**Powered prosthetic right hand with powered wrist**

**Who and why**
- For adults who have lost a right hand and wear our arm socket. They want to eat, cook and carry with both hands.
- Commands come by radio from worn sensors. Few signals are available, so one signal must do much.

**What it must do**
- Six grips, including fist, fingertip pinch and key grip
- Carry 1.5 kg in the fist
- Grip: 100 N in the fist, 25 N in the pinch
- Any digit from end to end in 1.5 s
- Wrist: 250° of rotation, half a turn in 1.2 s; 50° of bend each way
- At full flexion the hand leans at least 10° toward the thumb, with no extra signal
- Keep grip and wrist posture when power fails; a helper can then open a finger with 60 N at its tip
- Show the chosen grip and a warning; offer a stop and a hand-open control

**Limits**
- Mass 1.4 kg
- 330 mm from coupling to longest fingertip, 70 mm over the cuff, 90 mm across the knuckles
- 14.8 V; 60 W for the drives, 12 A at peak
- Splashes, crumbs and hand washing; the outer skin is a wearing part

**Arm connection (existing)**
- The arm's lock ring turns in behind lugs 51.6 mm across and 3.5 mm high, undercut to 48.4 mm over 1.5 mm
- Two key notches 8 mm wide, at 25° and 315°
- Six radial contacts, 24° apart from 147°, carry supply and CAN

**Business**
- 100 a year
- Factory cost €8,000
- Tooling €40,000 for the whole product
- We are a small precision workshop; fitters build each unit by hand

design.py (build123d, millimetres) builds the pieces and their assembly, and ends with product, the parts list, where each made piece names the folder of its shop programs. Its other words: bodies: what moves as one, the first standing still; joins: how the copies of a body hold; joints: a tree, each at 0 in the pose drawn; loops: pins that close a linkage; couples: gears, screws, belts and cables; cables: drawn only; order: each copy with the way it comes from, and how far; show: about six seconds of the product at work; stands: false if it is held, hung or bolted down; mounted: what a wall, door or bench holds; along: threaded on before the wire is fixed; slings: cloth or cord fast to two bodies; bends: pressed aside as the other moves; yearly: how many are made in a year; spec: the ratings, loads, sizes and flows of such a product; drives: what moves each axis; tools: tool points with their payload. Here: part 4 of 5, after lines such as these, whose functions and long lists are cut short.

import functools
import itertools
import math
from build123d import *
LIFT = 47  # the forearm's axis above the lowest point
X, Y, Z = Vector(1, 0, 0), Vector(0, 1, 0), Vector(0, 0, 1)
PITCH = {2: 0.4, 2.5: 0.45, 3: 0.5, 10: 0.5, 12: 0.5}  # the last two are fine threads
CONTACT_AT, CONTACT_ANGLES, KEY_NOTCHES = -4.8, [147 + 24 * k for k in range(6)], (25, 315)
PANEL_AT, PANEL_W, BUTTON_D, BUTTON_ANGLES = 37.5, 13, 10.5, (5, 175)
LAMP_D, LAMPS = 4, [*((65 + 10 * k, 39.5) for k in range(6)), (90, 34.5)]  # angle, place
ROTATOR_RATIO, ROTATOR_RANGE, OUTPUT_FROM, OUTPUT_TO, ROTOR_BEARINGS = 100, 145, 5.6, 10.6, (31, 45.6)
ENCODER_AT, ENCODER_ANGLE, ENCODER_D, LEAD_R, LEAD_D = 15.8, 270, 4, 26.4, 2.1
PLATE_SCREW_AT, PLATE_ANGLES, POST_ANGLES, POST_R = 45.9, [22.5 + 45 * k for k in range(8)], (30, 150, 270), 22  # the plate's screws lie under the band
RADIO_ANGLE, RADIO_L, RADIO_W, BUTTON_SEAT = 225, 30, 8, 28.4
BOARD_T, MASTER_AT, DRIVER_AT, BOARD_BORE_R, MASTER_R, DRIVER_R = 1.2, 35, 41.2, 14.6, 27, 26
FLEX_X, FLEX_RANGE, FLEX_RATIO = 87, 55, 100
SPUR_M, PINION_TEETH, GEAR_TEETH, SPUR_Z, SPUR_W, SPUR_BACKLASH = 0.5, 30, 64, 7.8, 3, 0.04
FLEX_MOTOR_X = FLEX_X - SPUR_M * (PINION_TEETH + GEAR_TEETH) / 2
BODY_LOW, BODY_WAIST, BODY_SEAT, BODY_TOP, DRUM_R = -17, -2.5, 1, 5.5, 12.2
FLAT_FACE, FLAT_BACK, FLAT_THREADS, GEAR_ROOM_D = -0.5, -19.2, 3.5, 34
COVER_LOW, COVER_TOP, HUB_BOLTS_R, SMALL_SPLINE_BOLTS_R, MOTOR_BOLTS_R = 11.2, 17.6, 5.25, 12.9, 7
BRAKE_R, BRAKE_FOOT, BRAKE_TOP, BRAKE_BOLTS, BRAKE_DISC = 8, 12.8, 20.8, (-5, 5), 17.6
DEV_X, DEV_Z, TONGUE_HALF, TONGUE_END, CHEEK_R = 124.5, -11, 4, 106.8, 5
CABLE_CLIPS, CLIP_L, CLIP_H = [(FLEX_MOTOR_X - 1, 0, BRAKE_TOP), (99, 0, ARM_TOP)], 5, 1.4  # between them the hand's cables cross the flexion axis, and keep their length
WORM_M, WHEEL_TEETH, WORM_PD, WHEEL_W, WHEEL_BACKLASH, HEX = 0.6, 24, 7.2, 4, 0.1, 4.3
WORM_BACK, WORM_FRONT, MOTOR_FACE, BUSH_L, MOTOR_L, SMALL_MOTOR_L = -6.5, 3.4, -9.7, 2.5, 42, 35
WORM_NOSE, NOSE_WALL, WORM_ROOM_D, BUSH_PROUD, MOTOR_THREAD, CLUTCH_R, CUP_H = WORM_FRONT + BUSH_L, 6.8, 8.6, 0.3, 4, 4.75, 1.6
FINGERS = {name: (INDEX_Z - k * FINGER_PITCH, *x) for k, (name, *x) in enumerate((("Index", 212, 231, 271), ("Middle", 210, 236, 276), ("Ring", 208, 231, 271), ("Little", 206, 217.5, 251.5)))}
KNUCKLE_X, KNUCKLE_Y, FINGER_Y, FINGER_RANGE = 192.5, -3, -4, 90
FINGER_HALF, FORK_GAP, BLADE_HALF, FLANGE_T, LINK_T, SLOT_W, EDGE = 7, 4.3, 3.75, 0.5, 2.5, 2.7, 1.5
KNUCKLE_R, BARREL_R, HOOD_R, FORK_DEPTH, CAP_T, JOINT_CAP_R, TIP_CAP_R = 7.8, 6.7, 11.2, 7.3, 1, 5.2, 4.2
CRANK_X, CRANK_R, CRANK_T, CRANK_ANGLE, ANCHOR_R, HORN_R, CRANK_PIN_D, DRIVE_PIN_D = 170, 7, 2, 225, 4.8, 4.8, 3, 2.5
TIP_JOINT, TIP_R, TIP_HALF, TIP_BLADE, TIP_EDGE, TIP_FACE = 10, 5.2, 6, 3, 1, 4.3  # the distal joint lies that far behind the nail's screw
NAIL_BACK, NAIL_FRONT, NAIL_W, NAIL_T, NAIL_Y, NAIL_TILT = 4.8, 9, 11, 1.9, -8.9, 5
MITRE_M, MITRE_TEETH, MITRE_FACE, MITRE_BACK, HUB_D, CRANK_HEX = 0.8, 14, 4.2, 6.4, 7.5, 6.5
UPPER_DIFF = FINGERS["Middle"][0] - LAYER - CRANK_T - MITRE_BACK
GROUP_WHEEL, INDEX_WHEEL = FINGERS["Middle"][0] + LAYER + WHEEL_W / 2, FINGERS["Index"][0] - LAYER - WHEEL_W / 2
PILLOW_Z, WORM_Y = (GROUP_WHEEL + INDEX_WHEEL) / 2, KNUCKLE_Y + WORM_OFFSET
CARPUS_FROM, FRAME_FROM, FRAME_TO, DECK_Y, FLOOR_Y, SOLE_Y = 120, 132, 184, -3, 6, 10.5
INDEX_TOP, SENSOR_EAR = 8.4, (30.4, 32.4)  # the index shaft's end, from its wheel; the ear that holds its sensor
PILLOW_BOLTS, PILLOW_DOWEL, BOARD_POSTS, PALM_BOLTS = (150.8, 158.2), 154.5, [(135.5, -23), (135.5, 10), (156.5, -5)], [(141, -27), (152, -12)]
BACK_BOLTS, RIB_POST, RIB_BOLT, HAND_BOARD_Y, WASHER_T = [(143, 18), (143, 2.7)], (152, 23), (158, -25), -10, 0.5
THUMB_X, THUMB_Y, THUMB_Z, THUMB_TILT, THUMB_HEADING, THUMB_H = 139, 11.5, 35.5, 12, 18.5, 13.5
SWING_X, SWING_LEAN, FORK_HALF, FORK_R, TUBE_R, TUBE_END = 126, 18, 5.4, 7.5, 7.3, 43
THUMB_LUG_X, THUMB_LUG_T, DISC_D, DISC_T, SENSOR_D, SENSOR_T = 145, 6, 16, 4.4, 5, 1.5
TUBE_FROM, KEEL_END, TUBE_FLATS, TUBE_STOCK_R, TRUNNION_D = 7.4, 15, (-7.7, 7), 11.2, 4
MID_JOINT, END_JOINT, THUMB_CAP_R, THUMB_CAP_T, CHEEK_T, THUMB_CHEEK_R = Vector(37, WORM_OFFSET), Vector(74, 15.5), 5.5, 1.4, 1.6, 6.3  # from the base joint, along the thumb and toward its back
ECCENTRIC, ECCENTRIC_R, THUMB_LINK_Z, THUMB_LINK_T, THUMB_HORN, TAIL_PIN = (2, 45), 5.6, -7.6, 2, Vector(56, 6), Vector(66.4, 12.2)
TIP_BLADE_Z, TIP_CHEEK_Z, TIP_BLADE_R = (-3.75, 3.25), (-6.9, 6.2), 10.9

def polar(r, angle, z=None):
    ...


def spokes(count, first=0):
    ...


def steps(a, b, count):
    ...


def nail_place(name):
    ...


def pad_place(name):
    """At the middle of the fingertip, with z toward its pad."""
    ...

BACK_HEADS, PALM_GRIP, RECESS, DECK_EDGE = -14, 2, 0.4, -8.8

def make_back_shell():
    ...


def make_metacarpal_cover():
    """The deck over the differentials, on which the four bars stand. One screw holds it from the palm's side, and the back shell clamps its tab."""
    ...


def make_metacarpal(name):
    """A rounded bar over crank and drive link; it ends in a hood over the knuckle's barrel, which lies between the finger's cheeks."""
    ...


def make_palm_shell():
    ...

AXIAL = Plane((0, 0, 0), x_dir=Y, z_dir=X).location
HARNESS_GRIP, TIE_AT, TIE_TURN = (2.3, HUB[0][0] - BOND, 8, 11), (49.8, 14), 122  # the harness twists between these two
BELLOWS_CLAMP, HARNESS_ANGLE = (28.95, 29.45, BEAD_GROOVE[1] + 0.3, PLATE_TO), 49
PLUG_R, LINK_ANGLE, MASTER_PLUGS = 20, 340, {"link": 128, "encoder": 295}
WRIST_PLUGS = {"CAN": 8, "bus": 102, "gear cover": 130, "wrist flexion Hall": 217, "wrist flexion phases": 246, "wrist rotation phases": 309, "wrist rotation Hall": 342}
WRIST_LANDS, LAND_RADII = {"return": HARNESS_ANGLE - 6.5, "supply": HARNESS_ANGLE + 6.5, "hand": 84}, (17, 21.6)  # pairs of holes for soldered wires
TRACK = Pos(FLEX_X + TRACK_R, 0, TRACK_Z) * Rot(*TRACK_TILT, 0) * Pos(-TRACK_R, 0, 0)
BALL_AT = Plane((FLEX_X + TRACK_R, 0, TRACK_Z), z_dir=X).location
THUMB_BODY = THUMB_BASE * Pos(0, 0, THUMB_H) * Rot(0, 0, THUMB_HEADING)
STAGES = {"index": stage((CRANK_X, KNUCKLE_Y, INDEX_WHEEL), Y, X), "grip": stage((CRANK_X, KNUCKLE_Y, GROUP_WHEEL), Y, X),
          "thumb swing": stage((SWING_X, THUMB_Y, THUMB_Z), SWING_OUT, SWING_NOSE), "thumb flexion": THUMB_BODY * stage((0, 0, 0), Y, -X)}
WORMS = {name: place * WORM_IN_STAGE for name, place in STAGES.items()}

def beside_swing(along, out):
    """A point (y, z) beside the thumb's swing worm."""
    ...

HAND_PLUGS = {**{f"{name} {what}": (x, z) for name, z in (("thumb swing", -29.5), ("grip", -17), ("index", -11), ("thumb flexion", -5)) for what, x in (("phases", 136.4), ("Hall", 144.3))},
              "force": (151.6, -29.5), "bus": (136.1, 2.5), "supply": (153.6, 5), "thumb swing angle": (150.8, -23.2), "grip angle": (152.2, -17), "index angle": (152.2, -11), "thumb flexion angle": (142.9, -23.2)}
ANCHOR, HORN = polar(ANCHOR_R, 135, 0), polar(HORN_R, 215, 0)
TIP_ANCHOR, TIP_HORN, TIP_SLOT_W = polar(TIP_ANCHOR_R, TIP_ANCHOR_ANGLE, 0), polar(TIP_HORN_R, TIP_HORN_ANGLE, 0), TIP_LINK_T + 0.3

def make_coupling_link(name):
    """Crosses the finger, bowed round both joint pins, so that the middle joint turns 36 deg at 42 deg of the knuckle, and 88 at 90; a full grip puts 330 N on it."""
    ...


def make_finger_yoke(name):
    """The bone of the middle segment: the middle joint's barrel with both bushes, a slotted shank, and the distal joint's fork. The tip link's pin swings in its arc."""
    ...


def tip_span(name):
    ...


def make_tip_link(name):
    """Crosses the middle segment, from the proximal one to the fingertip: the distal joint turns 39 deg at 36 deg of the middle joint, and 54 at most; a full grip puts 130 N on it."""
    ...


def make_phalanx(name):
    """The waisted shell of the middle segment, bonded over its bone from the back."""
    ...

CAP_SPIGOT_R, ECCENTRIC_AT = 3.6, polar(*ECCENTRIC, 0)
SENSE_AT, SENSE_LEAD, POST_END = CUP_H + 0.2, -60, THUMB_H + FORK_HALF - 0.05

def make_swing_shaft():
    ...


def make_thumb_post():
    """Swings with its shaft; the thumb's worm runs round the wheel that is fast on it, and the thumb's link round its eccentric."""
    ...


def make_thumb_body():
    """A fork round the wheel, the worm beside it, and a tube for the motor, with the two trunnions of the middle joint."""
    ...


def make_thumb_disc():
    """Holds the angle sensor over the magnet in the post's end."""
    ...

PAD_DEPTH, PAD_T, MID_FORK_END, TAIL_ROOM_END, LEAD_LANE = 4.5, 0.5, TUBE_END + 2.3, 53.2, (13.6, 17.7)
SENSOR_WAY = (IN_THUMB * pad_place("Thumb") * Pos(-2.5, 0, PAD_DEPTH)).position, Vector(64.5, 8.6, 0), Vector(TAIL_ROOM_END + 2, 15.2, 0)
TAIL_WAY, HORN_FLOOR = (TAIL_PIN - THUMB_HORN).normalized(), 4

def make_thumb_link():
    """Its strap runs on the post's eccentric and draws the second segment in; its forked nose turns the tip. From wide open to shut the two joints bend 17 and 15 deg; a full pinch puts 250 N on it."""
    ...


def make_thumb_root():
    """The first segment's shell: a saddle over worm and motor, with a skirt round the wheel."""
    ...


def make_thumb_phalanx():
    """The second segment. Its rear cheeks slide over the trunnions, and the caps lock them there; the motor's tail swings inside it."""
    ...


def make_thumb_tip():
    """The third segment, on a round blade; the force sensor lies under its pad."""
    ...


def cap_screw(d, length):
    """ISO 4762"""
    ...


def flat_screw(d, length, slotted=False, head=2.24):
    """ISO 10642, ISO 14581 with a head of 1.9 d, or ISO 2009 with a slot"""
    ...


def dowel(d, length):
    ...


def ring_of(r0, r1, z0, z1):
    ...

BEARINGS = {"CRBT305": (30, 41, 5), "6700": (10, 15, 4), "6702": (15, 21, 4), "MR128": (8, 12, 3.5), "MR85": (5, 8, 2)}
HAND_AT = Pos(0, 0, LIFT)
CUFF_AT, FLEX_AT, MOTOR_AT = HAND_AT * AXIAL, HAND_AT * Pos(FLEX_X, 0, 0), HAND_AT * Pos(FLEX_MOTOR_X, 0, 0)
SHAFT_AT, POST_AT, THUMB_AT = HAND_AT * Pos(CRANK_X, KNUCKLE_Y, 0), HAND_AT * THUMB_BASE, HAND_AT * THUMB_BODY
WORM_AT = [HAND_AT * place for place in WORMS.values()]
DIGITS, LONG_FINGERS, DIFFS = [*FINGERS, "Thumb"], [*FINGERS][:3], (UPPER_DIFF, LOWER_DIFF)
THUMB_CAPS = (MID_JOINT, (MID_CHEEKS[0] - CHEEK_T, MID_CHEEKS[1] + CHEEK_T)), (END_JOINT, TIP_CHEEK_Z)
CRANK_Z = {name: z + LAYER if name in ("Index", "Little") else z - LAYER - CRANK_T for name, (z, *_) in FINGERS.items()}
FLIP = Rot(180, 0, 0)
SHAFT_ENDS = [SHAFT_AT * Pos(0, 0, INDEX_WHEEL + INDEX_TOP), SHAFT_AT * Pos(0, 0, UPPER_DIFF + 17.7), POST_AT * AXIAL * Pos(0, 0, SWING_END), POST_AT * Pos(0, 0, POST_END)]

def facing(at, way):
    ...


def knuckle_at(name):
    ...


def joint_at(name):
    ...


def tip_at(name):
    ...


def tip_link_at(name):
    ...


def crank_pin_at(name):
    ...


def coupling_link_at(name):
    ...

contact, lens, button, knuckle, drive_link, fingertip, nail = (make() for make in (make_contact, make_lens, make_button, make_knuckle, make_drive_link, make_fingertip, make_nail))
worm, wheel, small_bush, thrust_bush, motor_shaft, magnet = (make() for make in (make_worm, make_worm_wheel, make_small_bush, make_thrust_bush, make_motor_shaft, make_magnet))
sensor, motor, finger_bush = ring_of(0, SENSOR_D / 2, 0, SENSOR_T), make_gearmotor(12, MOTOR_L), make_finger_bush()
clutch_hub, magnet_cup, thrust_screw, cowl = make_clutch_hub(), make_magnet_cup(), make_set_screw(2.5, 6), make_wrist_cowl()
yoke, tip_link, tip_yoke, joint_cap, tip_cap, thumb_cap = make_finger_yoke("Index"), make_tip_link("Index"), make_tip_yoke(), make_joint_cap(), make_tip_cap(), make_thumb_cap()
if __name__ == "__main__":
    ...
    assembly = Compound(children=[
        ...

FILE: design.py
        coupling_link_at("Ring") * make_coupling_link("Ring"),  # Ring link-1
        coupling_link_at("Little") * make_coupling_link("Little"),  # Little link-1
        joint_at("Index") * make_phalanx("Index"),  # Index phalanx-1
        joint_at("Middle") * make_phalanx("Middle"),  # Middle phalanx-1
        joint_at("Ring") * make_phalanx("Ring"),  # Ring phalanx-1
        joint_at("Little") * make_phalanx("Little"),  # Little phalanx-1
        *[joint_at(name) * yoke for name in LONG_FINGERS],  # Finger yoke
        joint_at("Little") * make_finger_yoke("Little"),  # Little yoke-1
        *[tip_link_at(name) * tip_link for name in LONG_FINGERS],  # Tip link
        tip_link_at("Little") * make_tip_link("Little"),  # Little tip link-1
        *[tip_at(name) * tip_yoke for name in FINGERS],  # Tip yoke
        *[joint_at(name) * turn * Pos(0, 0, FINGER_HALF) * joint_cap for name in FINGERS for turn in (Rot(), FLIP)],  # Joint cap
        *[knuckle_at(name) * turn * Pos(0, 0, FINGER_HALF) * joint_cap for name, turn in (("Index", Rot()), ("Little", FLIP))],  # Knuckle cap
        *[tip_at(name) * turn * Pos(0, 0, TIP_HALF) * tip_cap for name in FINGERS for turn in (Rot(), FLIP)],  # Tip cap
        *[place(name) * turn * finger_bush for name in FINGERS for place in (knuckle_at, joint_at) for turn in (Rot(), FLIP)],  # Finger bush
        *[tip_at(name) * fingertip for name in FINGERS],  # Fingertip
        *[place(name) * Pos(0, 0, -FINGER_HALF - CAP_T) * dowel(3, 2 * (FINGER_HALF + CAP_T)) for name in FINGERS for place in (knuckle_at, joint_at)],  # Joint pin
        *[knuckle_at(name) * Pos(polar(CRANK_R, CRANK_ANGLE, -FINGER_HALF)) * dowel(DRIVE_PIN_D, 2 * FINGER_HALF) for name in FINGERS],  # Drive pin
        *[place(name) * Pos(at - Z * 4) * dowel(2, 8) for name in FINGERS for place, at in ((knuckle_at, ANCHOR), (joint_at, HORN))],  # Link pin
        *[tip_at(name) * Pos(0, 0, -TIP_HALF - CAP_T) * dowel(3, 2 * (TIP_HALF + CAP_T)) for name in FINGERS],  # Tip pin
        *[joint_at(name) * Pos(TIP_ANCHOR - Z * 6) * dowel(2, 12) for name in FINGERS],  # Anchor pin
        *[tip_at(name) * Pos(TIP_HORN - Z * TIP_BLADE) * dowel(2, 2 * TIP_BLADE) for name in FINGERS],  # Horn pin
        HAND_AT * nail_place("Thumb") * ring_of(1.25, 1.75, -4, 0),  # Nail insert-1
        *[HAND_AT * nail_place(name) * nail for name in DIGITS],  # Nail
        *[HAND_AT * nail_place(name) * Pos(0, 0, NAIL_T) * Rot(0, 0, 40) * flat_screw(2.5, 8, True) for name in DIGITS],  # Nail screw
        POST_AT * AXIAL * make_swing_shaft(),  # Swing shaft-1
        POST_AT * make_thumb_post(),  # Thumb post-1
        THUMB_AT * make_thumb_body(),  # Thumb body-1
        THUMB_AT * Pos(0, 0, FORK_HALF) * make_thumb_disc(),  # Thumb disc-1
        THUMB_AT * make_thumb_root(),  # Thumb root-1
        THUMB_AT * make_thumb_phalanx(),  # Thumb phalanx-1
        THUMB_AT * make_thumb_tip(),  # Thumb tip-1
        THUMB_AT * Pos(0, 0, THUMB_LINK_Z) * make_thumb_link(),  # Thumb link-1
        *[THUMB_AT * facing(joint + Z * z, Z * way) * thumb_cap for joint, seats in THUMB_CAPS for z, way in zip(seats, (-1, 1))],  # Thumb cap
        THUMB_AT * Pos(END_JOINT + Z * (sum(TIP_CHEEK_Z) / 2 - 8)) * dowel(TRUNNION_D, 16),  # Thumb pin-1
        THUMB_AT * Pos(THUMB_HORN - Z * 8.6) * dowel(2.5, 12),  # Thumb horn pin-1
        THUMB_AT * Pos(TAIL_PIN + Z * THUMB_LINK_Z) * dowel(2.5, 10),  # Thumb tail pin-1
        HAND_AT * pad_place("Thumb") * Pos(0, 0, PAD_DEPTH) * ring_of(0, 4, 0, PAD_T),  # Force sensor-1
        *[place * Pos(0, 0, CUP_H + 0.25) * sensor for place in SHAFT_ENDS],  # Angle sensor
        FLEX_AT * Pos(0, 0, COVER_TOP + 2.3) * sensor,  # Angle sensor-5
        *[place * magnet_cup for place in SHAFT_ENDS],  # Magnet cup
        *[place * Pos(0, 0, CUP_H - 1) * magnet for place in SHAFT_ENDS],  # Magnet
        FLEX_AT * Pos(0, 0, 22) * magnet,  # Magnet-5
        HAND_AT * make_back_shell(),  # Back shell-1
        *[HAND_AT * facing((x, BACK_HEADS, z), -Y) * flat_screw(2.5, 14, True) for x, z in BACK_BOLTS],  # Back shell screw
        HAND_AT * make_metacarpal_cover(),  # Metacarpal cover-1
        HAND_AT * facing((RIB_BOLT[0], DECK_Y, RIB_BOLT[1]), Y) * ring_of(1, 1.5, -4, 0),  # Metacarpal insert-1
        HAND_AT * facing((RIB_BOLT[0], SOLE_Y, RIB_BOLT[1]), Y) * cap_screw(2, 20),  # Metacarpal screw-1
        HAND_AT * make_metacarpal("Index"),  # Index metacarpal-1
        HAND_AT * make_metacarpal("Middle"),  # Middle metacarpal-1
        HAND_AT * make_metacarpal("Ring"),  # Ring metacarpal-1
        HAND_AT * make_metacarpal("Little"),  # Little metacarpal-1
        HAND_AT * make_palm_shell(),  # Palm shell-1
        *[HAND_AT * facing((x, SOLE_Y + PALM_GRIP, z), Y) * cap_screw(2, 6) for x, z in PALM_BOLTS],  # Palm shell screw
    ])


# ---- Product

def copies(text):
    """'Hub, Lens x7, Worm-2' as a list of copies."""
    names = []
    for item in text.split(", "):
        name, _, count = item.partition(" x")
        names += [item] if "-" in item else [f"{name}-{k + 1}" for k in range(int(count or 1))]
    return names


def xyz(v):
    return [round(c, 4) for c in (v.position if isinstance(v, Location) else Vector(v))]


def axis_of(place):
    return Plane(place).z_dir


def made(material, finish, names):
    return {name: {"folder": name.lower().replace(" ", "_"), "material": material, "finish": finish} for name in names.split(", ")}


def bought(what, finish, grams, **more):
    return {"bought": what, "finish": finish, "grams": grams, **more}

def bearing(name, size, grams, kind="ball bearing"):
    return {f"{name} {side}": bought(f"{kind} {size} ({' x '.join(map(str, BEARINGS[size]))})", "steel", grams / 2, material="bearing steel 100Cr6") for side in ("inner", "outer")}


def thread(male, d, start, end):
    return {"male": male, "d": d, "pitch": PITCH[d], "from": xyz(start), "to": xyz(end)}


def countersunk_screw(kind, d, length, finish):
    return bought(f"{kind} M{d} x {length}", finish, round(0.0065 * d * d * length, 2), material="stainless steel 304", threads=[thread(True, d, Z * -0.45 * d, Z * -length)])


def nose_thread(d):
    return [thread(True, d, Z * MOTOR_FACE, Z * (MOTOR_FACE - MOTOR_THREAD))]


def joined(how, others, to):
    """Each of the others to one copy, or pair by pair."""
    others, to = copies(others), copies(to)
    return [[a, to[k * len(to) // len(others)], how] for k, a in enumerate(others)]


def hinge(name, on, moves, place, axis=None, **more):
    return {"name": name, "type": "hinge", "on": on, "moves": moves, "at": xyz(place), "axis": xyz(axis or axis_of(place)), **more}


def mesh(follows, drive, ratio, pair, **more):
    return {"follows": follows, "drive": drive, "ratio": ratio, "between": copies(pair), **more}


def put(text, way=None, travel=70, **more):
    return {"put": [text] if text[0] == "@" else copies(text), **({"from": xyz(way), "travel": travel} if way else {}), **more}


def group(name, way, *inside, travel=70, **more):
    return [{"group": name, "steps": list(inside)}, put("@" + name, way, travel, **more)]


def outward(name, angles):
    return [put(f"{name}-{k + 1}", Vector(0, *polar(1, a)), 15) for k, a in enumerate(angles)]


def numbered(name, k, count):
    """The k-th set of so many copies."""
    return ", ".join(f"{name}-{count * (k - 1) + i + 1}" for i in range(count))


def finger_steps(k, name, way):
    bushes, yoke, tip_link = numbered("Finger bush", k, 4).split(", "), YOKES[k - 1], TIP_LINKS[k - 1]
    caps = lambda kind: [put(f"{kind}-{2 * k - 1}", Z), put(f"{kind}-{2 * k}", -Z)]
    return group(f"{name} finger", way, put(f"Knuckle-{k}"), put(bushes[0], Z), put(bushes[1], -Z), put(f"{name} link", X), put(f"Link pin-{2 * k - 1}", Z),
                 *group(f"{name} middle", X, put(yoke), put(bushes[2], Z), put(bushes[3], -Z),
                        *group(f"{name} tip", tip_span(name).normalized(), put(f"Tip yoke-{k}"), put(tip_link, -X), put(f"Horn pin-{k}", Z)),
                        put(f"Tip pin-{k}", Z), *caps("Tip cap"), put(f"Fingertip-{k}", X)),
                 put(f"Link pin-{2 * k}", Z), put(f"Drive link-{k}", -Y), put(f"{name} proximal", -Y), put(numbered("Joint pin", k, 2), Z), put(f"Drive pin-{k}", Z), put(f"Anchor pin-{k}", Z),
                 put(f"{name} phalanx", -Y), *caps("Joint cap"), *(put(cap, side) for finger, cap, side in KNUCKLE_CAPS if finger == name))


def wheel_steps(k, way):
    return group(f"wheel {k}", way, put(f"Worm wheel-{k}"), put(f"Clutch hub-{k}", -axis_of([*STAGES.values()][k - 1])))


def magnet_steps(k):
    return [put(f"{name}-{k}", axis_of(SHAFT_ENDS[k - 1])) for name in ("Magnet cup", "Magnet")]


def crank_steps(k, gear, way):
    return group(f"crank {k}", Z, put(f"Side gear-{gear}"), put(CRANKS[k - 1], way))


def spider_steps(k, shaft, *more):
    return group(f"spider {k}", Z, put(shaft), *more, put(f"Planet-{2 * k - 1}", X), put(f"Planet-{2 * k}", -X), put(f"Cross pin-{k}", -X), put(f"Clip-{k}", Y, 10))


def worm_steps(k, **screwed):
    back = -axis_of(WORM_AT[k - 1])
    return [put(f"Small bush-{k}", back), put(f"Worm-{k}", back, **screwed), put(f"Thrust bush-{k}", back), put(", ".join(HAND_MOTORS[k - 1]), back)]


def cable(d, finish, *runs):
    """Runs of points, each run on one body, in hand coordinates."""
    bodies, points = zip(*((body, Vector(p) + Z * LIFT) for body, *run in runs for p in run))
    ways = [(points[min(k + 1, len(points) - 1)] - points[max(k - 1, 0)]).normalized() for k in range(len(points))]
    return {"d": d, "finish": finish + " plastic", "through": [[body, xyz(p), xyz(way)] for body, p, way in zip(bodies, points, ways)]}


def in_cuff(r, angle, x):
    return x, *polar(r, angle)


def in_thumb(*at):
    return (THUMB_BODY * Pos(*at)).position


def in_clip(k, y):
    return [Vector(CABLE_CLIPS[k]) + (along * CLIP_L, y, CLIP_H) for along in (-0.8, -0.5, 0.5, 0.8)]


def over_wrist(y):
    """From the plate's upper window across the flexion axis."""
    return ("cuff", (50, y, 21.4), *in_clip(0, y), (73, y, 22.7), (80, y, 24.2), (FLEX_X, y, 24.7)), ("stirrup", *in_clip(1, y), (108, y - 1.5, 25.8))


def harness(k):
    """From a contact through the wire tube, over the motor's cap and down the plate's slot."""
    aside, outside = [(0.75, -0.75), (0.75, 0.75), (-0.75, -0.75), (-0.75, 0.75), (1.8, 0), (-1.8, 0)][k]
    at = lambda x, r, turn: Vector(x - outside * polar(1, turn + 90)[0], *polar(r - outside * polar(1, turn + 90)[1], HARNESS_ANGLE)) + Vector(0, *polar(aside, HARNESS_ANGLE + 90))
    if k < 4:
        r, angle = LAND_RADII[k % 2], WRIST_LANDS["supply" if k < 2 else "return"]
        end = [in_cuff(*p) for p in ((r - 1.3 * (k % 2) + 0.1, angle, 47), (r, angle, DRIVER_AT + BOARD_T))]
    else:
        end = [in_cuff(17.5 + k % 2, HARNESS_ANGLE - 3, 46.6), in_cuff(17.3 + k % 2, 30, 45.4), wrist_plug("CAN", 5.4 - 1.2 * k)]
    return cable(1.4 if k < 4 else 0.9, ("red", "black", "yellow")[k // 2], ("base", *(in_cuff(r, CONTACT_ANGLES[k], x) for r, x in ((18.5, CONTACT_AT), (10, CONTACT_AT), (4.5, -2.5))), at(4, 0, 0), at(12, 0, 0)),
                 ("cuff", *(at(*p) for p in ((40, 0, 0), (48, 0, 0), (51.4, 1.3, 45), (52.9, 5, 90), (52.2, 9.6, 112), (*TIE_AT, TIE_TURN))), *end))


def service_loop(start, turn, plug, x):
    """Round the ring and back: slack to plug a lead in while the plate is still held off the cuff."""
    way = math.copysign(1, turn - start)
    return [*(in_cuff(23, a, x) for a in steps(start, turn, 3)), in_cuff(20.2, turn + 8 * way, x), *(in_cuff(17.4, a, x) for a in steps(turn, WRIST_PLUGS[plug] + 14 * way, 2)), wrist_plug(plug)]


def wrist_plug(name, out=0):
    return in_cuff(PLUG_R + out, WRIST_PLUGS[name], DRIVER_AT + BOARD_T + 0.7)


def hand_plug(name, run=5):
    x, z = HAND_PLUGS[name]
    return (x, HAND_BOARD_Y - 4.2, z + run), (x, HAND_BOARD_Y - BOARD_T - 0.7, z)


def motor_leads(name, end, *runs):
    """Three phases and five Hall wires, one flat lead upon the other."""
    return [cable(0.9, finish, *runs[:-1], (*runs[-1], *end(f"{name} {what}"))) for what, finish in (("phases", "grey"), ("Hall", "white"))]


def from_thumb(k, start, end):
    """Along the thumb's lower edge, in a free bow over both of its base axes, and through the web."""
    (y, z), aside = LEAD_BUNDLE[k], 1.1 * (k - 1)
    return (*start, ("thumb middle", *(in_thumb(x, y, z) for x in (51, 46.5))), ("thumb", *(in_thumb(x, y, z) for x in (42, 33)), *(in_thumb(x - aside, *rest) for x, *rest in THUMB_LEAD)),
            ("thumb post", (163 - aside, 19, 38)), ("palm", *(Vector(p) - X * aside for p in OVER_WEB), *end))


HAND_MOTORS = [copies(pair) for pair in ("Gearmotor-1, Gearmotor shaft-1", "Gearmotor-2, Gearmotor shaft-2", "Swing gearmotor, Swing gearmotor shaft", "Thumb gearmotor, Thumb gearmotor shaft")]
THUMB_UP, THUMB_ALONG, THUMB_BACK, THUMB_LINK_MIDDLE = axis_of(THUMB_AT), Plane(THUMB_AT).x_dir, Plane(THUMB_AT).y_dir, THUMB_LINK_Z + THUMB_LINK_T / 2
SPUR_RATIO = GEAR_TEETH / PINION_TEETH
CRANKS, YOKES, TIP_LINKS = copies("Outer crank-1, Inner crank x2, Outer crank-2"), copies("Finger yoke x3, Little yoke"), copies("Tip link x3, Little tip link")
KNUCKLE_CAPS, BARS = (("Index", "Knuckle cap-1", Z), ("Little", "Knuckle cap-2", -Z)), ", ".join(f"{name} metacarpal" for name in FINGERS)
FINGER_DRIVE = {"Index": "index shaft", "Middle": "middle crank", "Ring": "ring crank", "Little": "little crank"}
ROTATOR_GEAR, FLEXION_GEAR = "strain wave gear set size 14, 100:1, flat cup", "strain wave gear set size 8, 100:1"
ROTATOR_MOTOR = "frameless brushless motor 25 x 10, 14.8 V 15 W, 32 mNm/A, 3 ohm, 45 mNm rated, 96 peak at 3 A, with Hall sensors"
FLEXION_MOTOR = "flat brushless motor 22 x 18.7, 14.8 V 15 W, 20 mNm/A, 3 ohm, 22 mNm rated, 32 peak at 1.6 A, with Hall sensors"
FINGER_MOTOR = "brushless gear motor 12 x 42, nose M12 x 0.5, 64:1, 14.8 V 8 W, 4.5 mNm/A, 4.5 ohm, 0.12 Nm rated, 0.38 peak at 1.8 A"
THUMB_MOTOR = "brushless gear motor 12 x 42, nose M12 x 0.5, 91:1, 14.8 V 8 W, 4.5 mNm/A, 4.5 ohm, 0.17 Nm rated, 0.54 peak at 1.8 A"
SWING_MOTOR = "brushless gear motor 10 x 35, nose M10 x 0.5, 64:1, 14.8 V 4 W, 4.3 mNm/A, 12 ohm, 0.06 Nm rated, 0.17 peak at 0.85 A"
PEAK_AMPS = {"wrist rotation": 3, "wrist flexion": 1.6, "index": 1.8, "grip": 1.8, "thumb swing": 0.85, "thumb flexion": 1.8}
HAND_AMPS = sum(PEAK_AMPS[name] for name in WORMS)
BRAKE, MITRE = "spring-applied brake 16 x 8, 0.03 Nm, released by 14.8 V 2 W", "hardened steel mitre gear m0.8, 14 teeth"
SLOTTED, SIX_LOBED = "slotted countersunk screw ISO 2009", "countersunk screw ISO 14581"
MOTOR_END, LEAD_BUNDLE = CRANK_X + MOTOR_FACE - MOTOR_L + 0.9, [(16.3, -5.95), (16.3, -6.95), (17.2, -6.45)]
THUMB_LEAD = [(29, 16.7, -7.4), (26.3, 14.6, -8.8), (25, 8, -9.8)]
OVER_WEB = [(162, 9, 33), (160, 0.5, 30.3), (158.3, -4.8, 26), (157.5, -8.5, 19.3), (156.3, -10.6, 15.3), (154.8, -13.1, 11.3), (153.5, -14.4, 5)]
SKIN_FINISH = "frosted white clear silicone"

product = {
    "name": "Powered prosthetic hand with wrist",
    "yearly": 100,
    "pieces": {
        **made("aluminium 6061-T6", "black anodised", "Coupling"),
        **made("aluminium 6061-T6", "aluminium", "Bright ring, Hub cap, Cuff housing, Bearing retainer, Motor housing, Motor cap, Front plate, Magnet cup, Joint cap, Tip cap"),
        "Knuckle cap": {"folder": "joint_cap", "material": "aluminium 6061-T6", "finish": "aluminium"},
        **made("aluminium 7075-T6", "aluminium", "Wrist body, Gear cover, Stirrup, Upper arm, Carpus, Palm frame, Pillow block, Knuckle, Finger yoke, Little yoke, Tip yoke, Thumb body, " + ", ".join(f"{name} proximal" for name in FINGERS)),
        **made("stainless steel 303", "stainless steel", "Hub, Rotor shaft, Wire tube, Output hub, Thumb cap"),
        **made("case-hardening steel 16MnCr5", "steel", "Worm, Pinion, Input gear"),
        **made("alloy steel 42CrMo4", "steel", "Index shaft, Upper shaft, Lower shaft, Swing shaft, Thumb post, Cross pin, Inner crank, Outer crank, Deviation cam, Cam ball, Clutch hub"),  # bar, bought quenched and tempered
        **made("stainless spring steel 301", "stainless steel", "Drive link, Tip link, Little tip link, Thumb link, " + ", ".join(f"{name} link" for name in FINGERS)),
        **made("phosphor bronze", "bronze", "Small bush, Thrust bush, Finger bush, Slipper"),
        **{name: {"folder": "small_bush", "material": "phosphor bronze", "finish": "bronze"} for name in ("Pillow bush", "Swing bush")},
        **made("phosphor bronze", "copper", "Contact"),
        **made("acetal (POM)", "black plastic", "Contact insert"),
        **made("silicone", "white silicone", "Button"),
        **made("acrylic", "white plastic", "Lens"),
        **made("resin", "white plastic", "Nail"),
        **made("resin", "#b9b4ab plastic", "Display panel"),
        **made("PA12", "white plastic", "Back shell, Palm shell, Thumb disc, Cable bush, Radio window, Back shroud, Palm shroud, Wrist cowl, " + ", ".join(f"{name} phalanx" for name in FINGERS)),
        **made("PA12", "light grey plastic", "Metacarpal cover, Fingertip, Thumb root, Thumb phalanx, Thumb tip, " + BARS),
        **made("silicone", "#7d7979 rubber", "Cuff band"),
        **made("silicone", SKIN_FINISH, "Bellows, Glove, " + ", ".join([*(f"{name} boot" for name in FINGERS), *(f"{name} sleeve" for name in DIGITS)])),
        **made("FR4", "green", "Master board, Wrist board, Hand board"),
        **{f"Rotator {part}": bought(ROTATOR_GEAR, "steel", grams) for part, grams in (("flexspline", 12), ("circular spline", 28), ("wave generator", 20))},
        **{f"Flexion {part}": bought(FLEXION_GEAR, "steel", grams) for part, grams in (("flexspline", 6), ("circular spline", 12), ("wave generator", 8))},
        "Rotator stator": bought(ROTATOR_MOTOR, "copper", 21), "Rotator rotor": bought(ROTATOR_MOTOR, "steel", 6),
        "Flexion motor": bought(FLEXION_MOTOR, "steel", 33, threads=[thread(False, 2, polar(MOTOR_BOLTS_R, a, FLAT_FACE), polar(MOTOR_BOLTS_R, a, FLAT_FACE - FLAT_THREADS)) for a in spokes(3, 60)]),
        "Flexion motor shaft": bought(FLEXION_MOTOR, "steel", 1.5),
        "Flexion brake": bought(BRAKE, "blackened steel", 8, threads=[thread(False, 2, (0, y, BRAKE_FOOT), (0, y, BRAKE_FOOT + 4.2)) for y in BRAKE_BOLTS]), "Flexion brake disc": bought(BRAKE, "steel", 1.5),
        "Gearmotor": bought(FINGER_MOTOR, "steel", 24, threads=nose_thread(12)), "Gearmotor shaft": bought(FINGER_MOTOR, "steel", 0.5),
        "Thumb gearmotor": bought(THUMB_MOTOR, "steel", 24, threads=nose_thread(12)), "Thumb gearmotor shaft": bought(THUMB_MOTOR, "steel", 0.5),
        "Worm wheel": bought("throated worm wheel m0.6, 24 teeth, right hand, face 4, bore 9.5, aluminium bronze", "bronze", 2.8),
        "Swing gearmotor": bought(SWING_MOTOR, "steel", 14, threads=nose_thread(10)), "Swing gearmotor shaft": bought(SWING_MOTOR, "steel", 0.5),
        "Bellows clamp": bought("stepless stainless band clamp 58 x 2 x 0.5", "stainless steel", 1.5, material="stainless steel 304", flexible=True),
        **bearing("Output bearing", "CRBT305", 19, "crossed roller bearing"),  # it bears 37 Nm of tilt at rest
        **bearing("Rotor bearing", "6700", 2), **bearing("Lower bearing", "6702", 3.4), **bearing("Upper bearing", "MR128", 1), **bearing("Gear bearing", "MR85", 0.3),
        "Side gear": bought(MITRE + ", bore 5, hexagon hub 6.5", "steel", 1.3), "Shaft gear": bought(MITRE + ", hexagon bore 4.3", "steel", 1.4), "Planet": bought(MITRE + ", bore 2.5", "steel", 1.2),
        "Magnet": bought("neodymium magnet 2 x 1, magnetised across its diameter", "steel", 0.02),
        "Encoder ring": bought("absolute magnetic ring 30 x 33.6 x 6.4, two tracks on a steel hub", "black plastic", 7), "Encoder head": bought("absolute magnetic read head 4 x 5, SSI, 3.3 V", "black plastic", 0.2),
        "Potting": bought("epoxy potting resin", "black plastic", 0.02),  # shuts the read head's hole, which lies outside the O-ring
        "Harness grommet": bought("silicone cable grommet 12.5 x 4.6 x 3", "black rubber", 0.4, material="silicone"),
        "Harness tie": bought("nylon cable tie 1.5 with a self-adhesive foot", "white plastic", 0.04, material="PA6"),
        "Cable clip": bought("self-adhesive nylon clip 5 x 8 x 2.7 for flat cable", "white plastic", 0.05, material="PA6"), "Lead bush": bought("nylon tube 3 x 2.2 x 3", "white plastic", 0.01, material="PA6"),
        "Angle sensor": bought("Hall angle sensor 5 x 1.5 with lead, 3.3 V", "black plastic", 0.1), "Force sensor": bought("force sensing resistor 8 mm", "light grey plastic", 0.1),
        **{name: bought(f"nylon spacer 4 x 2.2 x {length}", "white plastic", 0.01 * length, material="PA6") for name, length in (("Board washer", WASHER_T), ("Short spacer", 2), ("Board spacer", 5), ("Long spacer", 7))},
        **{name: bought(f"hardened dowel pin ISO 8734 {d} x {length}", "steel", round(0.006 * d * d * length, 2), material="bearing steel 100Cr6")
           for name, d, length in (("Link pin", 2, 8), ("Anchor pin", 2, 12), ("Horn pin", 2, 6), ("Drive pin", DRIVE_PIN_D, 14), ("Thumb horn pin", 2.5, 12), ("Thumb tail pin", 2.5, 10),
                                   ("Joint pin", 3, 16), ("Tip pin", 3, 14), ("Thumb pin", 4, 16))},
        "Nail screw": countersunk_screw(SLOTTED, 2.5, 8, "blackened steel"), "Back shell screw": countersunk_screw(SLOTTED, 2.5, 14, "stainless steel"),
        "Plate screw": countersunk_screw(SIX_LOBED, 2, 5, "stainless steel"), "Retainer screw": countersunk_screw(SIX_LOBED, 2, 6, "stainless steel"),
        "Shroud screw": countersunk_screw(SIX_LOBED, 2.5, 6, "blackened steel"),
        **{name: {"bought": size, **({"finish": "zinc steel"} if name.endswith("screw") else {})} for size, names in {
            "ISO10642 M2x5": "Brake screw", "ISO10642 M2.5x8": "Stirrup screw", "ISO10642 M2.5x10": "Coupling screw", "ISO10642 M3x8": "Wrist body screw", "ISO10642 M3x12": "Spline screw",
            "ISO4762 M2x5": "Motor screw", "ISO4762 M2x6": "Cam screw, Palm shell screw", "ISO4762 M2x8": "Small spline screw, Knuckle screw", "ISO4762 M2x12": "Cuff board screw, Hand board screw",
            "ISO4762 M2x20": "Metacarpal screw", "ISO4762 M2.5x6": "Arm screw, Output hub screw", "ISO4762 M2.5x8": "Flexspline screw, Pillow screw", "ISO4762 M2.5x16": "Cover screw, Carpus screw",
            "ISO2338 2x8": "Knuckle dowel, Pillow dowel", "ISO2338 2.5x8": "Cover dowel, Carpus dowel", "ISO2338 3x8": "Stop pin", "ISO2338 4x22": "Deviation pin",
            "ISO4026 M2.5x6": "Thrust screw", "DIN6799 1.9": "Clip", "INSERT M2x4": "Metacarpal insert", "INSERT M2.5x4": "Nail insert", "ORING 54.5x1.5": "Rotator seal"}.items() for name in names.split(", ")}},
    "bodies": {
        "base": copies("Coupling, Contact insert, Contact x6, Bright ring, Hub, Hub cap, Coupling screw x6, Rotator flexspline, Flexspline screw x6, Output bearing inner, Encoder ring, Wire tube, Harness grommet"),
        "cuff": copies("Cuff housing, Harness tie, Rotator seal, Output bearing outer, Bearing retainer, Retainer screw x6, Stop pin, Encoder head, Potting, Radio window, Rotator circular spline, Motor housing, Motor cap, "
                       "Spline screw x6, Rotator stator, Rotor bearing outer x2, Bellows clamp, Cover dowel x2, Flexion brake, Brake screw x2, "
                       "Master board, Wrist board, Short spacer x3, Board spacer x3, Cuff board screw x3, Front plate, Cable bush x2, Cable clip-1, Plate screw x8, Cuff band, Display panel, Button x2, Lens x7, Wrist body, "
                       "Wrist body screw x4, Flexion motor, Motor screw x3, Gear bearing outer x2, Flexion circular spline, Small spline screw x4, Lower bearing outer, Gear cover, Cover screw x4, "
                       "Upper bearing inner, Angle sensor-5, Deviation cam, Cam screw x4, Back shroud, Palm shroud, Shroud screw x4, Bellows"),
        "rotator rotor": copies("Rotor shaft, Rotator rotor, Rotator wave generator, Rotor bearing inner x2"),
        "pinion": copies("Flexion motor shaft, Pinion, Flexion brake disc"),
        "input gear": copies("Input gear, Flexion wave generator, Gear bearing inner x2"),
        "stirrup": copies("Stirrup, Stirrup screw x3, Output hub, Output hub screw x3, Flexion flexspline, Lower bearing inner, Upper arm, Arm screw x2, Upper bearing outer, Magnet-5, Cable clip-2, Wrist cowl x2"),
        "slipper": copies("Slipper"),
        "palm": copies("Carpus, Cam ball, Deviation pin, Palm frame, Carpus screw x4, Carpus dowel x2, Knuckle dowel x4, Pillow dowel, Thrust screw x2, "
                       "Pillow block, Lead bush, Pillow screw x2, Pillow bush x2, Swing bush x2, Hand board, Long spacer x3, Board washer x3, Hand board screw x3, Thrust bush x3, "
                       "Small bush x3, Gearmotor x2, Swing gearmotor, Knuckle x4, Knuckle screw x8, Link pin-1, Link pin-3, Link pin-5, Link pin-7, Angle sensor x3, Back shell, Back shell screw x2, "
                       f"Metacarpal cover, Metacarpal insert, Metacarpal screw, {BARS}, Palm shell, Palm shell screw x2, Glove, " + ", ".join(numbered("Finger bush", k, 2) for k in (1, 3, 5, 7))),
        **{f"{name} worm": [f"Worm-{k + 1}", HAND_MOTORS[k][1]] for k, name in enumerate(WORMS)},
        "index shaft": copies("Index shaft, Worm wheel-1, Clutch hub-1, Outer crank-1, Magnet cup-1, Magnet-1"),
        "upper shaft": copies("Upper shaft, Worm wheel-2, Clutch hub-2, Cross pin-1, Clip-1, Magnet cup-2, Magnet-2"),
        "lower shaft": copies("Lower shaft, Shaft gear, Cross pin-2, Clip-2"),
        **{f"planet {k}": [f"Planet-{k}"] for k in range(1, 5)},
        **{FINGER_DRIVE[name]: [f"Side gear-{k - 1}", CRANKS[k - 1]] for k, name in enumerate(FINGERS, 1) if k > 1},
        **{f"{name} {body}": copies(text) for k, name in enumerate(FINGERS, 1) for body, text in (
            ("drive link", f"Drive link-{k}"), ("link", f"{name} link"), ("tip link", TIP_LINKS[k - 1]),
            ("proximal", ", ".join([f"{name} proximal, Drive pin-{k}, Anchor pin-{k}, {name} boot", numbered("Joint pin", k, 2), numbered("Joint cap", k, 2), *(cap for finger, cap, _ in KNUCKLE_CAPS if finger == name)])),
            ("middle", f"{name} phalanx, {name} sleeve, {YOKES[k - 1]}, {numbered('Finger bush', 2 * k, 2)}, Link pin-{2 * k}, Tip pin-{k}, {numbered('Tip cap', k, 2)}"),
            ("tip", f"Tip yoke-{k}, Horn pin-{k}, Fingertip-{k}, Nail-{k}, Nail screw-{k}"))},
        "thumb post": copies("Swing shaft, Worm wheel-3, Worm wheel-4, Clutch hub-3, Clutch hub-4, Thumb post, Magnet cup-3, Magnet cup-4, Magnet-3, Magnet-4"),
        "thumb": copies("Thumb body, Small bush-4, Thrust bush-4, Thumb gearmotor, Thumb disc, Angle sensor-4, Thumb root"),
        "thumb middle": copies("Thumb phalanx, Thumb cap x4, Thumb horn pin, Thumb sleeve"),
        "thumb tip": copies("Thumb tip, Thumb pin, Thumb tail pin, Force sensor, Nail insert, Nail-5, Nail screw-5"),
        "thumb link": copies("Thumb link")},
    "joins": [
        *joined("snap", "Contact insert", "Coupling"), *joined("press", "Contact x6", "Contact insert"), *joined("press", "Output bearing inner", "Hub"), *joined("glue", "Encoder ring, Wire tube", "Hub, Hub cap"),
        *joined("press", "Stop pin", "Cuff housing"), *joined("glue", "Encoder head, Potting, Radio window, Display panel, Button x2, Lens x7", "Cuff housing"), *joined("clamp", "Bellows clamp", "Bellows"),
        *joined("glue", "Rotator stator, Rotor bearing outer-1", "Motor housing"), *joined("press", "Motor cap", "Motor housing"),
        *joined("press", "Rotor bearing inner x2", "Rotor shaft"), *joined("glue", "Rotator rotor, Rotator wave generator", "Rotor shaft"),
        *joined("glue", "Pinion, Flexion wave generator", "Flexion motor shaft, Input gear"), *joined("press", "Gear bearing inner x2", "Input gear"), *joined("glue", "Gear bearing outer x2", "Gear cover"),
        *joined("press", "Upper bearing inner", "Gear cover"), *joined("glue", "Cable bush x2", "Front plate"), *joined("glue", "Cable clip x2, Lead bush", "Flexion brake, Upper arm, Pillow block"),
        *joined("glue", "Harness grommet, Harness tie", "Hub, Motor cap"), *joined("glue", "Thrust screw x2", "Palm frame"),  # the thrust screws are set to 0.05 of end play, and left to cure
        *joined("glue", "Angle sensor-5", "Gear cover"), *joined("press", "Lower bearing outer, Cover dowel x2", "Wrist body"), *joined("press", "Lower bearing inner", "Output hub"), *joined("press", "Upper bearing outer", "Upper arm"),
        *joined("press", "Deviation pin, Cam ball", "Carpus"), *joined("press", "Carpus dowel x2, Knuckle dowel x4, Pillow dowel", "Palm frame"), *joined("glue", "Thumb disc", "Thumb body"),
        *joined("glue", "Magnet cup x4", "Index shaft, Upper shaft, Swing shaft, Thumb post"), *joined("glue", "Magnet x5", "Magnet cup x4, Upper arm"), *joined("press", "Worm wheel x4", "Clutch hub x4"),
        *joined("press", "Clutch hub x4, Shaft gear", "Index shaft, Upper shaft, Swing shaft, Thumb post, Lower shaft"), *joined("press", "Thumb post", "Swing shaft"),
        *joined("glue", "Angle sensor x4", "Palm frame, Pillow block, Palm frame, Thumb disc"), *joined("glue", "Pillow bush x2", "Pillow block"), *joined("glue", "Swing bush x2", "Carpus, Palm frame"),
        *joined("glue", "Small bush x4", "Palm frame, Palm frame, Carpus, Thumb body"), *joined("press", "Side gear x3", ", ".join(CRANKS[1:])),
        *(join for k, name in enumerate(FINGERS, 1) for join in (
            *joined("press", f"Drive pin-{k}, Anchor pin-{k}, {numbered('Joint pin', k, 2)}", f"{name} proximal"), *joined("press", f"Tip pin-{k}, Horn pin-{k}", f"{YOKES[k - 1]}, Tip yoke-{k}"),
            *joined("press", numbered("Link pin", k, 2), f"Knuckle-{k}, {YOKES[k - 1]}"), *joined("press", numbered("Finger bush", k, 4), f"Knuckle-{k}, {YOKES[k - 1]}"),
            *joined("glue", numbered("Joint cap", k, 2), f"{name} proximal"), *joined("glue", f"{name} phalanx, {numbered('Tip cap', k, 2)}", YOKES[k - 1]))),
        *joined("glue", "Knuckle cap x2", "Index proximal, Little proximal"), *joined("glue", BARS, "Metacarpal cover"), *joined("press", "Metacarpal insert", "Metacarpal cover"), *joined("glue", "Wrist cowl x2", "Stirrup"),
        *joined("glue", "Thumb root", "Thumb body"), *joined("glue", "Thumb cap x4", "Thumb phalanx"), *joined("press", "Thumb horn pin, Thumb tail pin", "Thumb phalanx, Thumb tip"),
        *joined("press", "Thumb pin, Nail insert", "Thumb tip"), *joined("glue", "Force sensor", "Thumb tip")],
    "joints": [
        hinge("wrist rotation", "base", "cuff", CUFF_AT * Pos(0, 0, (OUTPUT_FROM + OUTPUT_TO) / 2), range=[-ROTATOR_RANGE, ROTATOR_RANGE]),
        hinge("rotator rotor", "cuff", "rotator rotor", CUFF_AT * Pos(0, 0, 40)),
        hinge("wrist flexion", "cuff", "stirrup", FLEX_AT, range=[-FLEX_RANGE, FLEX_RANGE]),
        hinge("input gear", "cuff", "input gear", FLEX_AT * Pos(0, 0, COVER_LOW + 2)),
        hinge("pinion", "cuff", "pinion", MOTOR_AT * Pos(0, 0, BODY_WAIST - 2)),
        hinge("wrist deviation", "stirrup", "palm", HAND_AT * Pos(DEV_X, 0, DEV_Z), -Y),
        hinge("slipper", "cuff", "slipper", HAND_AT * TRACK),
        hinge("index", "palm", "index shaft", SHAFT_AT * Pos(0, 0, INDEX_WHEEL), range=[0, FINGER_RANGE]),
        hinge("grip", "palm", "upper shaft", SHAFT_AT * Pos(0, 0, GROUP_WHEEL), range=[0, FINGER_RANGE]),  # in an empty fist the little finger reaches the palm first, at some 85 deg
        hinge("thumb swing", "palm", "thumb post", POST_AT, X, range=[-60, 55]),
        hinge("thumb flexion", "thumb post", "thumb", THUMB_AT, range=[-55, 40]),  # swung out to 55, it opens less, or it would meet the carpus
        hinge("thumb middle joint", "thumb", "thumb middle", THUMB_AT * Pos(MID_JOINT)),
        hinge("thumb end joint", "thumb middle", "thumb tip", THUMB_AT * Pos(END_JOINT)),
        hinge("thumb link", "thumb post", "thumb link", THUMB_AT * Pos(ECCENTRIC_AT + Z * THUMB_LINK_MIDDLE)),
        *(hinge(f"{name} worm", "thumb" if name == "thumb flexion" else "palm", f"{name} worm", place) for name, place in zip(WORMS, WORM_AT)),
        *(hinge(f"planet {2 * k + 1}", shaft, f"planet {2 * k + 1}", SHAFT_AT * Pos(5, 0, z), X, range=[-42, 42], after={"wrist rotation": 0, "wrist flexion": 0, "grip": 39.6}, holds_by="load")
          for k, (shaft, z) in enumerate(zip(("upper shaft", "lower shaft"), DIFFS))),
        *(hinge(f"planet {2 * k + 2}", shaft, f"planet {2 * k + 2}", SHAFT_AT * Pos(-5, 0, z), -X) for k, (shaft, z) in enumerate(zip(("upper shaft", "lower shaft"), DIFFS))),
        *(hinge(body, on, body, SHAFT_AT * Pos(0, 0, z)) for body, on, z in (("middle crank", "upper shaft", CRANK_Z["Middle"]), ("lower shaft", "upper shaft", UPPER_DIFF - MITRE_BACK),
                                                                            ("ring crank", "lower shaft", CRANK_Z["Ring"]), ("little crank", "lower shaft", CRANK_Z["Little"]))),
        *(joint for name in FINGERS for joint in (
            hinge(f"{name} drive link", FINGER_DRIVE[name], f"{name} drive link", crank_pin_at(name)), hinge(f"{name} knuckle", "palm", f"{name} proximal", knuckle_at(name)),
            hinge(f"{name} link", "palm", f"{name} link", knuckle_at(name) * Pos(ANCHOR)), hinge(f"{name} middle joint", f"{name} proximal", f"{name} middle", joint_at(name)),
            hinge(f"{name} tip link", f"{name} proximal", f"{name} tip link", joint_at(name) * Pos(TIP_ANCHOR)), hinge(f"{name} distal joint", f"{name} middle", f"{name} tip", tip_at(name))))],
    "loops": [{"between": ["slipper", "palm"], "type": "slot", "at": xyz(HAND_AT * BALL_AT), "axis": xyz(axis_of(TRACK)), "along": xyz(Plane(TRACK).x_dir)},
              {"between": ["thumb link", "thumb middle"], "at": xyz(THUMB_AT * Pos(THUMB_HORN + Z * THUMB_LINK_MIDDLE)), "axis": xyz(THUMB_UP)},
              {"between": ["thumb link", "thumb tip"], "type": "slot", "at": xyz(THUMB_AT * Pos(TAIL_PIN + Z * THUMB_LINK_MIDDLE)), "axis": xyz(THUMB_UP), "along": xyz(in_thumb(*TAIL_WAY) - in_thumb(0, 0, 0))},
              *({"between": [f"{name} {a}", f"{name} {b}"], "at": xyz(place), "axis": xyz(Z)} for name in FINGERS
                for a, b, place in (("drive link", "proximal", knuckle_at(name) * Pos(polar(CRANK_R, CRANK_ANGLE))), ("link", "middle", joint_at(name) * Pos(HORN)),
                                    ("tip link", "tip", tip_at(name) * Pos(TIP_HORN))))],
    "couples": [
        mesh("rotator rotor", "wrist rotation", ROTATOR_RATIO, "Rotator wave generator, Rotator flexspline", unit=True),
        mesh("input gear", "wrist flexion", -FLEX_RATIO, "Flexion wave generator, Flexion flexspline", unit=True),
        mesh("pinion", "input gear", -SPUR_RATIO, "Pinion, Input gear"),
        *(mesh(f"{name} worm", name, WHEEL_TEETH, f"Worm-{k}, Worm wheel-{k}") for k, name in enumerate(WORMS, 1)),
        mesh("middle crank", "planet 1", -1, "Side gear-1, Planet-1"), mesh("lower shaft", "planet 1", 1, "Shaft gear, Planet-1"), mesh("planet 2", "middle crank", -1, "Planet-2, Side gear-1"),
        mesh("ring crank", "planet 3", -1, "Side gear-2, Planet-3"), mesh("little crank", "planet 3", 1, "Side gear-3, Planet-3"), mesh("planet 4", "ring crank", -1, "Planet-4, Side gear-2")],
    # Rotation: 45 mNm x 100 x 0.7, less 0.8 Nm for the O-ring. Flexion: 22 mNm x 213 x 0.7; 3.3 and 4.8 Nm are also the gear's mean and peak limits.
    # Fingers: the gear motor x 24 x 0.33, which counts the journals and the thrust at a friction of 0.12; these worms thrust with their noses on the tips of hard screws.
    # Thumb: its worms thrust on bronze faces, so the gear motor x 24 x 0.24; the flexion motor's head of 91:1 makes that up, at 70 deg/s. The swing motor's head of 64:1 gives 100 deg/s.
    # At 3 Nm the pads of index and middle finger press with 28 and 13 N, the thumb with 31 N, and the fist with 115 N.
    # The hand's drives have no brake; their worms lock themselves, and hold until the clutch hubs slip
    "drives": [
        {"joint": "wrist rotation", "by": copies("Rotator stator, Rotator rotor"), "rated": 2.3, "peak": 6, "speed": 175},
        {"joint": "wrist flexion", "by": copies("Flexion motor, Flexion motor shaft"), "rated": 3.3, "peak": 4.8, "speed": 150, "brake": True},
        *({"joint": name, "by": by, "rated": rated, "peak": peak, "speed": speed, "brake": True}
          for name, by, (rated, peak, speed) in zip(WORMS, HAND_MOTORS, ((0.95, 3, 100), (0.95, 3, 100), (0.33, 0.88, 100), (0.95, 3, 70))))],
    "tools": [{"on": "Palm shell-1", "at": xyz(HAND_AT * Pos(170, 40, 0)), "payload_kg": 1.5}],
    # The skin is one piece in use: bellows, glove, boots and sleeves are bonded with silicone on a form, and rolled on together; the band clamp holds it at the cuff.
    # The middle finger's boot and sleeve are of 50 Shore A, twice as stiff as the others' 30, because the differential gives that finger twice the torque.
    "slings": [["Bellows-1", "cuff", "palm"], ["Glove-1", "palm", "thumb"], ["Thumb sleeve-1", "thumb middle", "thumb tip"],
               *(sling for name in FINGERS for sling in ([f"{name} boot-1", "palm", f"{name} proximal"], [f"{name} sleeve-1", f"{name} proximal", f"{name} tip"]))],
    "bends": [["Bellows-1", part] for part in copies("Stirrup, Upper arm, Arm screw x2, Wrist cowl x2")],  # these press the bellows round with them
    # Rails: 14.8 V from the arm's battery, 11 A if all six motors peak at once, by two contacts and two 0.5 mm2 wires for each pole, soldered into the wrist board.
    # There a 5 A fuse feeds the wrist, and a 7 A fuse the hand's 0.5 mm2 pair (6.25 A). 3.3 V, 0.3 A from a converter on each of these two boards. CAN takes the other two contacts.
    # Wrist board: a three-phase bridge with two current signals and Hall inputs for rotation (3 A peak) and flexion (1.6 A), the brake's switch (0.14 A), the flexion sensor's input, six grip lamps.
    # Hand board: the same bridge for index, grip and thumb flexion (1.8 A) and thumb swing (0.85 A), inputs for four angle sensors and the thumb's force sensor.
    # Master board, on a five-core link: radio, the ring encoder's input, the warning lamp, the hand-open button, and the stop button, which pulls RUN low: all six bridges sleep and the brake falls.
    "cables": [
        *(harness(k) for k in range(6)),
        cable(0.9, "white", ("cuff", in_cuff(PLUG_R, MASTER_PLUGS["link"], MASTER_AT + BOARD_T + 0.7), *(in_cuff(17.3, a, 38.3) for a in steps(110, 0, 5)), in_cuff(PLUG_R, LINK_ANGLE, DRIVER_AT - 0.7))),
        cable(0.8, "white", ("cuff", in_cuff(22, ENCODER_ANGLE, ENCODER_AT), in_cuff(24, ENCODER_ANGLE, ENCODER_AT), *(in_cuff(LEAD_R, ENCODER_ANGLE, x) for x in (ENCODER_AT + 2.6, 25, 34.5)),
                             in_cuff(25.2, 276, 37.8), in_cuff(22, 286, 38), in_cuff(PLUG_R, MASTER_PLUGS["encoder"], MASTER_AT + BOARD_T + 0.7))),

        *motor_leads("wrist rotation", lambda name: [in_cuff(18.5, WRIST_PLUGS[name] - 14, 45.2 if "Hall" in name else 43.5), wrist_plug(name)], ("cuff", in_cuff(12.5, 270, 44), in_cuff(15.5, 270, 44.2), in_cuff(17.8, 281, 44.6))),
        *motor_leads("wrist flexion", lambda name: service_loop(252, 180, name, 45.2 if "Hall" in name else 46.2), ("cuff", (FLEX_MOTOR_X - 3, 0, FLAT_BACK), (57, 0, -21.8), (51, 0, -22), (47.2, -2, -22))),
        cable(0.8, "white", ("cuff", (FLEX_X - 2, 0, COVER_TOP + 2.3), (FLEX_X - 3.7, 0, 17.5), (80, 0, 16.9), (76.5, 0, 17), (73.3, -2, 18.3), (68.5, -7.4, 18.2), (63, -8.9, 18.2), (57, -7, 18.6), (51, -4.4, 21), (47.3, -4.9, 21.4),
                             *service_loop(112, 165, "gear cover", 46.3))),
        cable(0.8, "red", ("cuff", (FLEX_MOTOR_X - BRAKE_R + 1, -3.2, 19.5), (51, -3.2, 21), (47.3, -3.8, 21.4), *service_loop(112, 165, "gear cover", 45.4))),
        cable(0.9, "grey", ("cuff", wrist_plug("bus"), (45.5, -2.6, 20.6)), *over_wrist(-1.5), ("palm", (114, -10, 23), (121, -15, 13), *hand_plug("bus", 2))),
        *(cable(1.4, finish, ("cuff", in_cuff(r, WRIST_LANDS["hand"], DRIVER_AT + BOARD_T), (46, y, (r + 2 * 21.4) / 3)), *over_wrist(y),
                ("palm", (116, -9.5, 25 + y), (126, -12.2, 21.8 + y), (136, -9.5, 22.3 + y), (143, -7.3, 22 + y), (146.6 + y / 2, -7.4, 20.3 + y / 2),
                 *((HAND_PLUGS["supply"][0] + x, y, z) for x, y, z in ((way - 3, -9.1, 18), (way - 0.8, -10.9, 14.3), (way, -12.2, 11.2), (way, -12.2, 8.5)))))
          for finish, r, y, way in (("red", LAND_RADII[1], 2.3, 1), ("black", LAND_RADII[0], 0.8, -1))),
        *motor_leads("index", hand_plug, ("palm", (MOTOR_END, WORM_Y - 6, INDEX_WHEEL), (MOTOR_END, -8, 19.5), (MOTOR_END + 1, -13, 16), (124, -15, 11), (131, -15, 1))),
        *motor_leads("grip", hand_plug, ("palm", (MOTOR_END, WORM_Y - 6, GROUP_WHEEL), (MOTOR_END, -11, 4), (123, -16.8, 0), (131, -16, -6))),
        *motor_leads("thumb swing", hand_plug, ("palm", *((SWING_X, *beside_swing(MOTOR_FACE - SMALL_MOTOR_L - far, 0)) for far in (0, 3)), (128.5, -13.8, -12.5), (134, -15, -18))),
        *(cable(0.9, finish, *from_thumb(k, [("thumb", in_thumb(MOTOR_L - MOTOR_FACE, 14.6, -k), in_thumb(53.9 + k, 15.3, -1.2 - k / 2)), ("thumb middle", in_thumb(53.7 + k, 16, -4.6 - k / 2))],
                                         [(151, -15, 0), *hand_plug("thumb flexion " + what, 1.5)])) for k, (what, finish) in enumerate((("phases", "grey"), ("Hall", "white")))),
        cable(0.8, "white", *from_thumb(2, [("thumb tip", *(in_thumb(*(SENSOR_WAY[0] + (SENSOR_WAY[1] - SENSOR_WAY[0]) * k)) for k in (0, 0.45, 0.85, 1))),
                                            ("thumb middle", *(in_thumb(*(SENSOR_WAY[1] + (SENSOR_WAY[2] - SENSOR_WAY[1]) * k)) for k in (0.3, 0.6, 0.9)), in_thumb(54.3, 17, -3.4))], [(153, -15, -8), *hand_plug("force")])),
        cable(0.8, "white", ("thumb", *(in_thumb(*polar(r, SENSE_LEAD), FORK_HALF + 0.8) for r in (SENSOR_D / 2, DISC_D / 2)), in_thumb(6, -10.2, 4.8), in_thumb(10, -10, 0.5), in_thumb(15, -8, -3.5)), ("thumb post", (164, 13, 42)),
              ("palm", *(Vector(p) + X * 2.1 for p in OVER_WEB), (150, -15.8, -8), *hand_plug("thumb flexion angle"))),
        cable(0.8, "white", ("palm", (THUMB_LUG_X + THUMB_LUG_T - 0.2, THUMB_Y, THUMB_Z), (154.5, 9.5, 34.5), *(Vector(p) - X * 2.1 for p in OVER_WEB[1:]), (152, -15, -8), *hand_plug("thumb swing angle"))),
        cable(0.8, "white", ("palm", *((CRANK_X, y, sum(SENSOR_EAR) / 2) for y in (KNUCKLE_Y - SENSOR_D / 2, KNUCKLE_Y - 4)), (167.5, -8.2, 31), (162, -6, 30), *(Vector(p) + X * 3 for p in OVER_WEB[2:]), *hand_plug("index angle"))),
        cable(0.8, "white", ("palm", (CRANK_X, KNUCKLE_Y - SENSOR_D / 2, PILLOW_Z), (CRANK_X, -9.3, PILLOW_Z), (168, -10.8, 13), (163, -11.6, 10.5), (159.5, -12.5, 4), (156, -13.8, -0.5), (153.5, -15, -6), *hand_plug("grip angle")))],
    # Screws and gear motors go in with medium threadlocker, the drives' screws in class 12.9; gears, pivots and the O-ring are greased, and a liquid gasket seals the front plate.
    # The fingers and their shafts are stacked in a nest, which holds the knuckles at their pitch and lowers them onto their dowels.
    "order": [
        put("Cuff housing"), put("Stop pin", -X), put("Encoder head", -Z, 20), put("Potting", in_place="poured"), put("Radio window", Vector(0, *polar(1, RADIO_ANGLE)), 15),
        *group("hub", -X, put("Hub"), put("Output bearing inner, Output bearing outer", X), put("Encoder ring", X)), put("Bearing retainer", -X), put("Retainer screw x6", -X),
        *group("hub cap", X, put("Hub cap"), put("Wire tube", X)), put("Rotator flexspline", X), put("Flexspline screw x6", X), put("Rotator circular spline", X),
        *group("rotator motor", X, put("Motor housing"), put("Rotator stator", X),
               *group("rotor", X, put("Rotor shaft"), put("Rotator rotor", X), put("Rotor bearing inner-1, Rotor bearing outer-1", -X), put("Rotor bearing inner-2, Rotor bearing outer-2", X)), put("Rotator wave generator", -X)),
        put("Spline screw x6", X), put("Short spacer x3", X), put("Master board", X), put("Board spacer x3", X), put("Wrist board", X), put("Cuff board screw x3", X), put("Motor cap", X), put("Harness tie", X), put("Harness grommet", -X),
        *group("wrist", X, put("Wrist body"), put("Cover dowel x2", Z), put("Flexion motor, Flexion motor shaft", -Z), put("Motor screw x3", Z), put("Lower bearing inner, Lower bearing outer", -Z),
               *group("flexion output", Z, put("Output hub"), put("Flexion flexspline", Z), put("Output hub screw x3", Z)), put("Flexion circular spline", Z), put("Small spline screw x4", Z), put("Pinion", Z),
               *group("flexion input", Z, put("Input gear"), put("Flexion wave generator", -Z), put("Gear bearing inner-1, Gear bearing outer-1", Z), put("Gear bearing inner-2, Gear bearing outer-2", Z)),
               *group("cover", Z, put("Gear cover"), put("Flexion brake, Flexion brake disc", Z), put("Brake screw x2", -Z)), put("Cover screw x4", Z), put("Angle sensor-5", Z), put("Upper bearing inner, Upper bearing outer", Z),
               put("Deviation cam", X), put("Cam screw-1, Cam screw-2", Y), put("Cam screw-3, Cam screw-4", -Y), put("Back shroud", -Y), put("Palm shroud", Y), put("Shroud screw-1, Shroud screw-2", -Y), put("Shroud screw-3, Shroud screw-4", Y),
               put("Slipper", Plane(TRACK).x_dir), put("Stirrup", -Z), put("Stirrup screw x3", -Z), put("Upper arm", Z), put("Arm screw x2", Z), put("Magnet-5", Z), put("Cable clip x2", Z),
               *group("plate", -X, put("Front plate"), put("Cable bush x2", X)), put("Wrist body screw x4", -X)),
        *outward("Plate screw", PLATE_ANGLES), *outward("Button", BUTTON_ANGLES), put("Display panel", Z), *outward("Lens", [a for a, _ in LAMPS]), put("Cuff band", in_place="opened"),
        put("Rotator seal", in_place="opened"), put("Bright ring", -X), put("Coupling", -X), put("Coupling screw x6", -X),
        *group("contacts", -X, put("Contact insert"), *outward("Contact", CONTACT_ANGLES)),
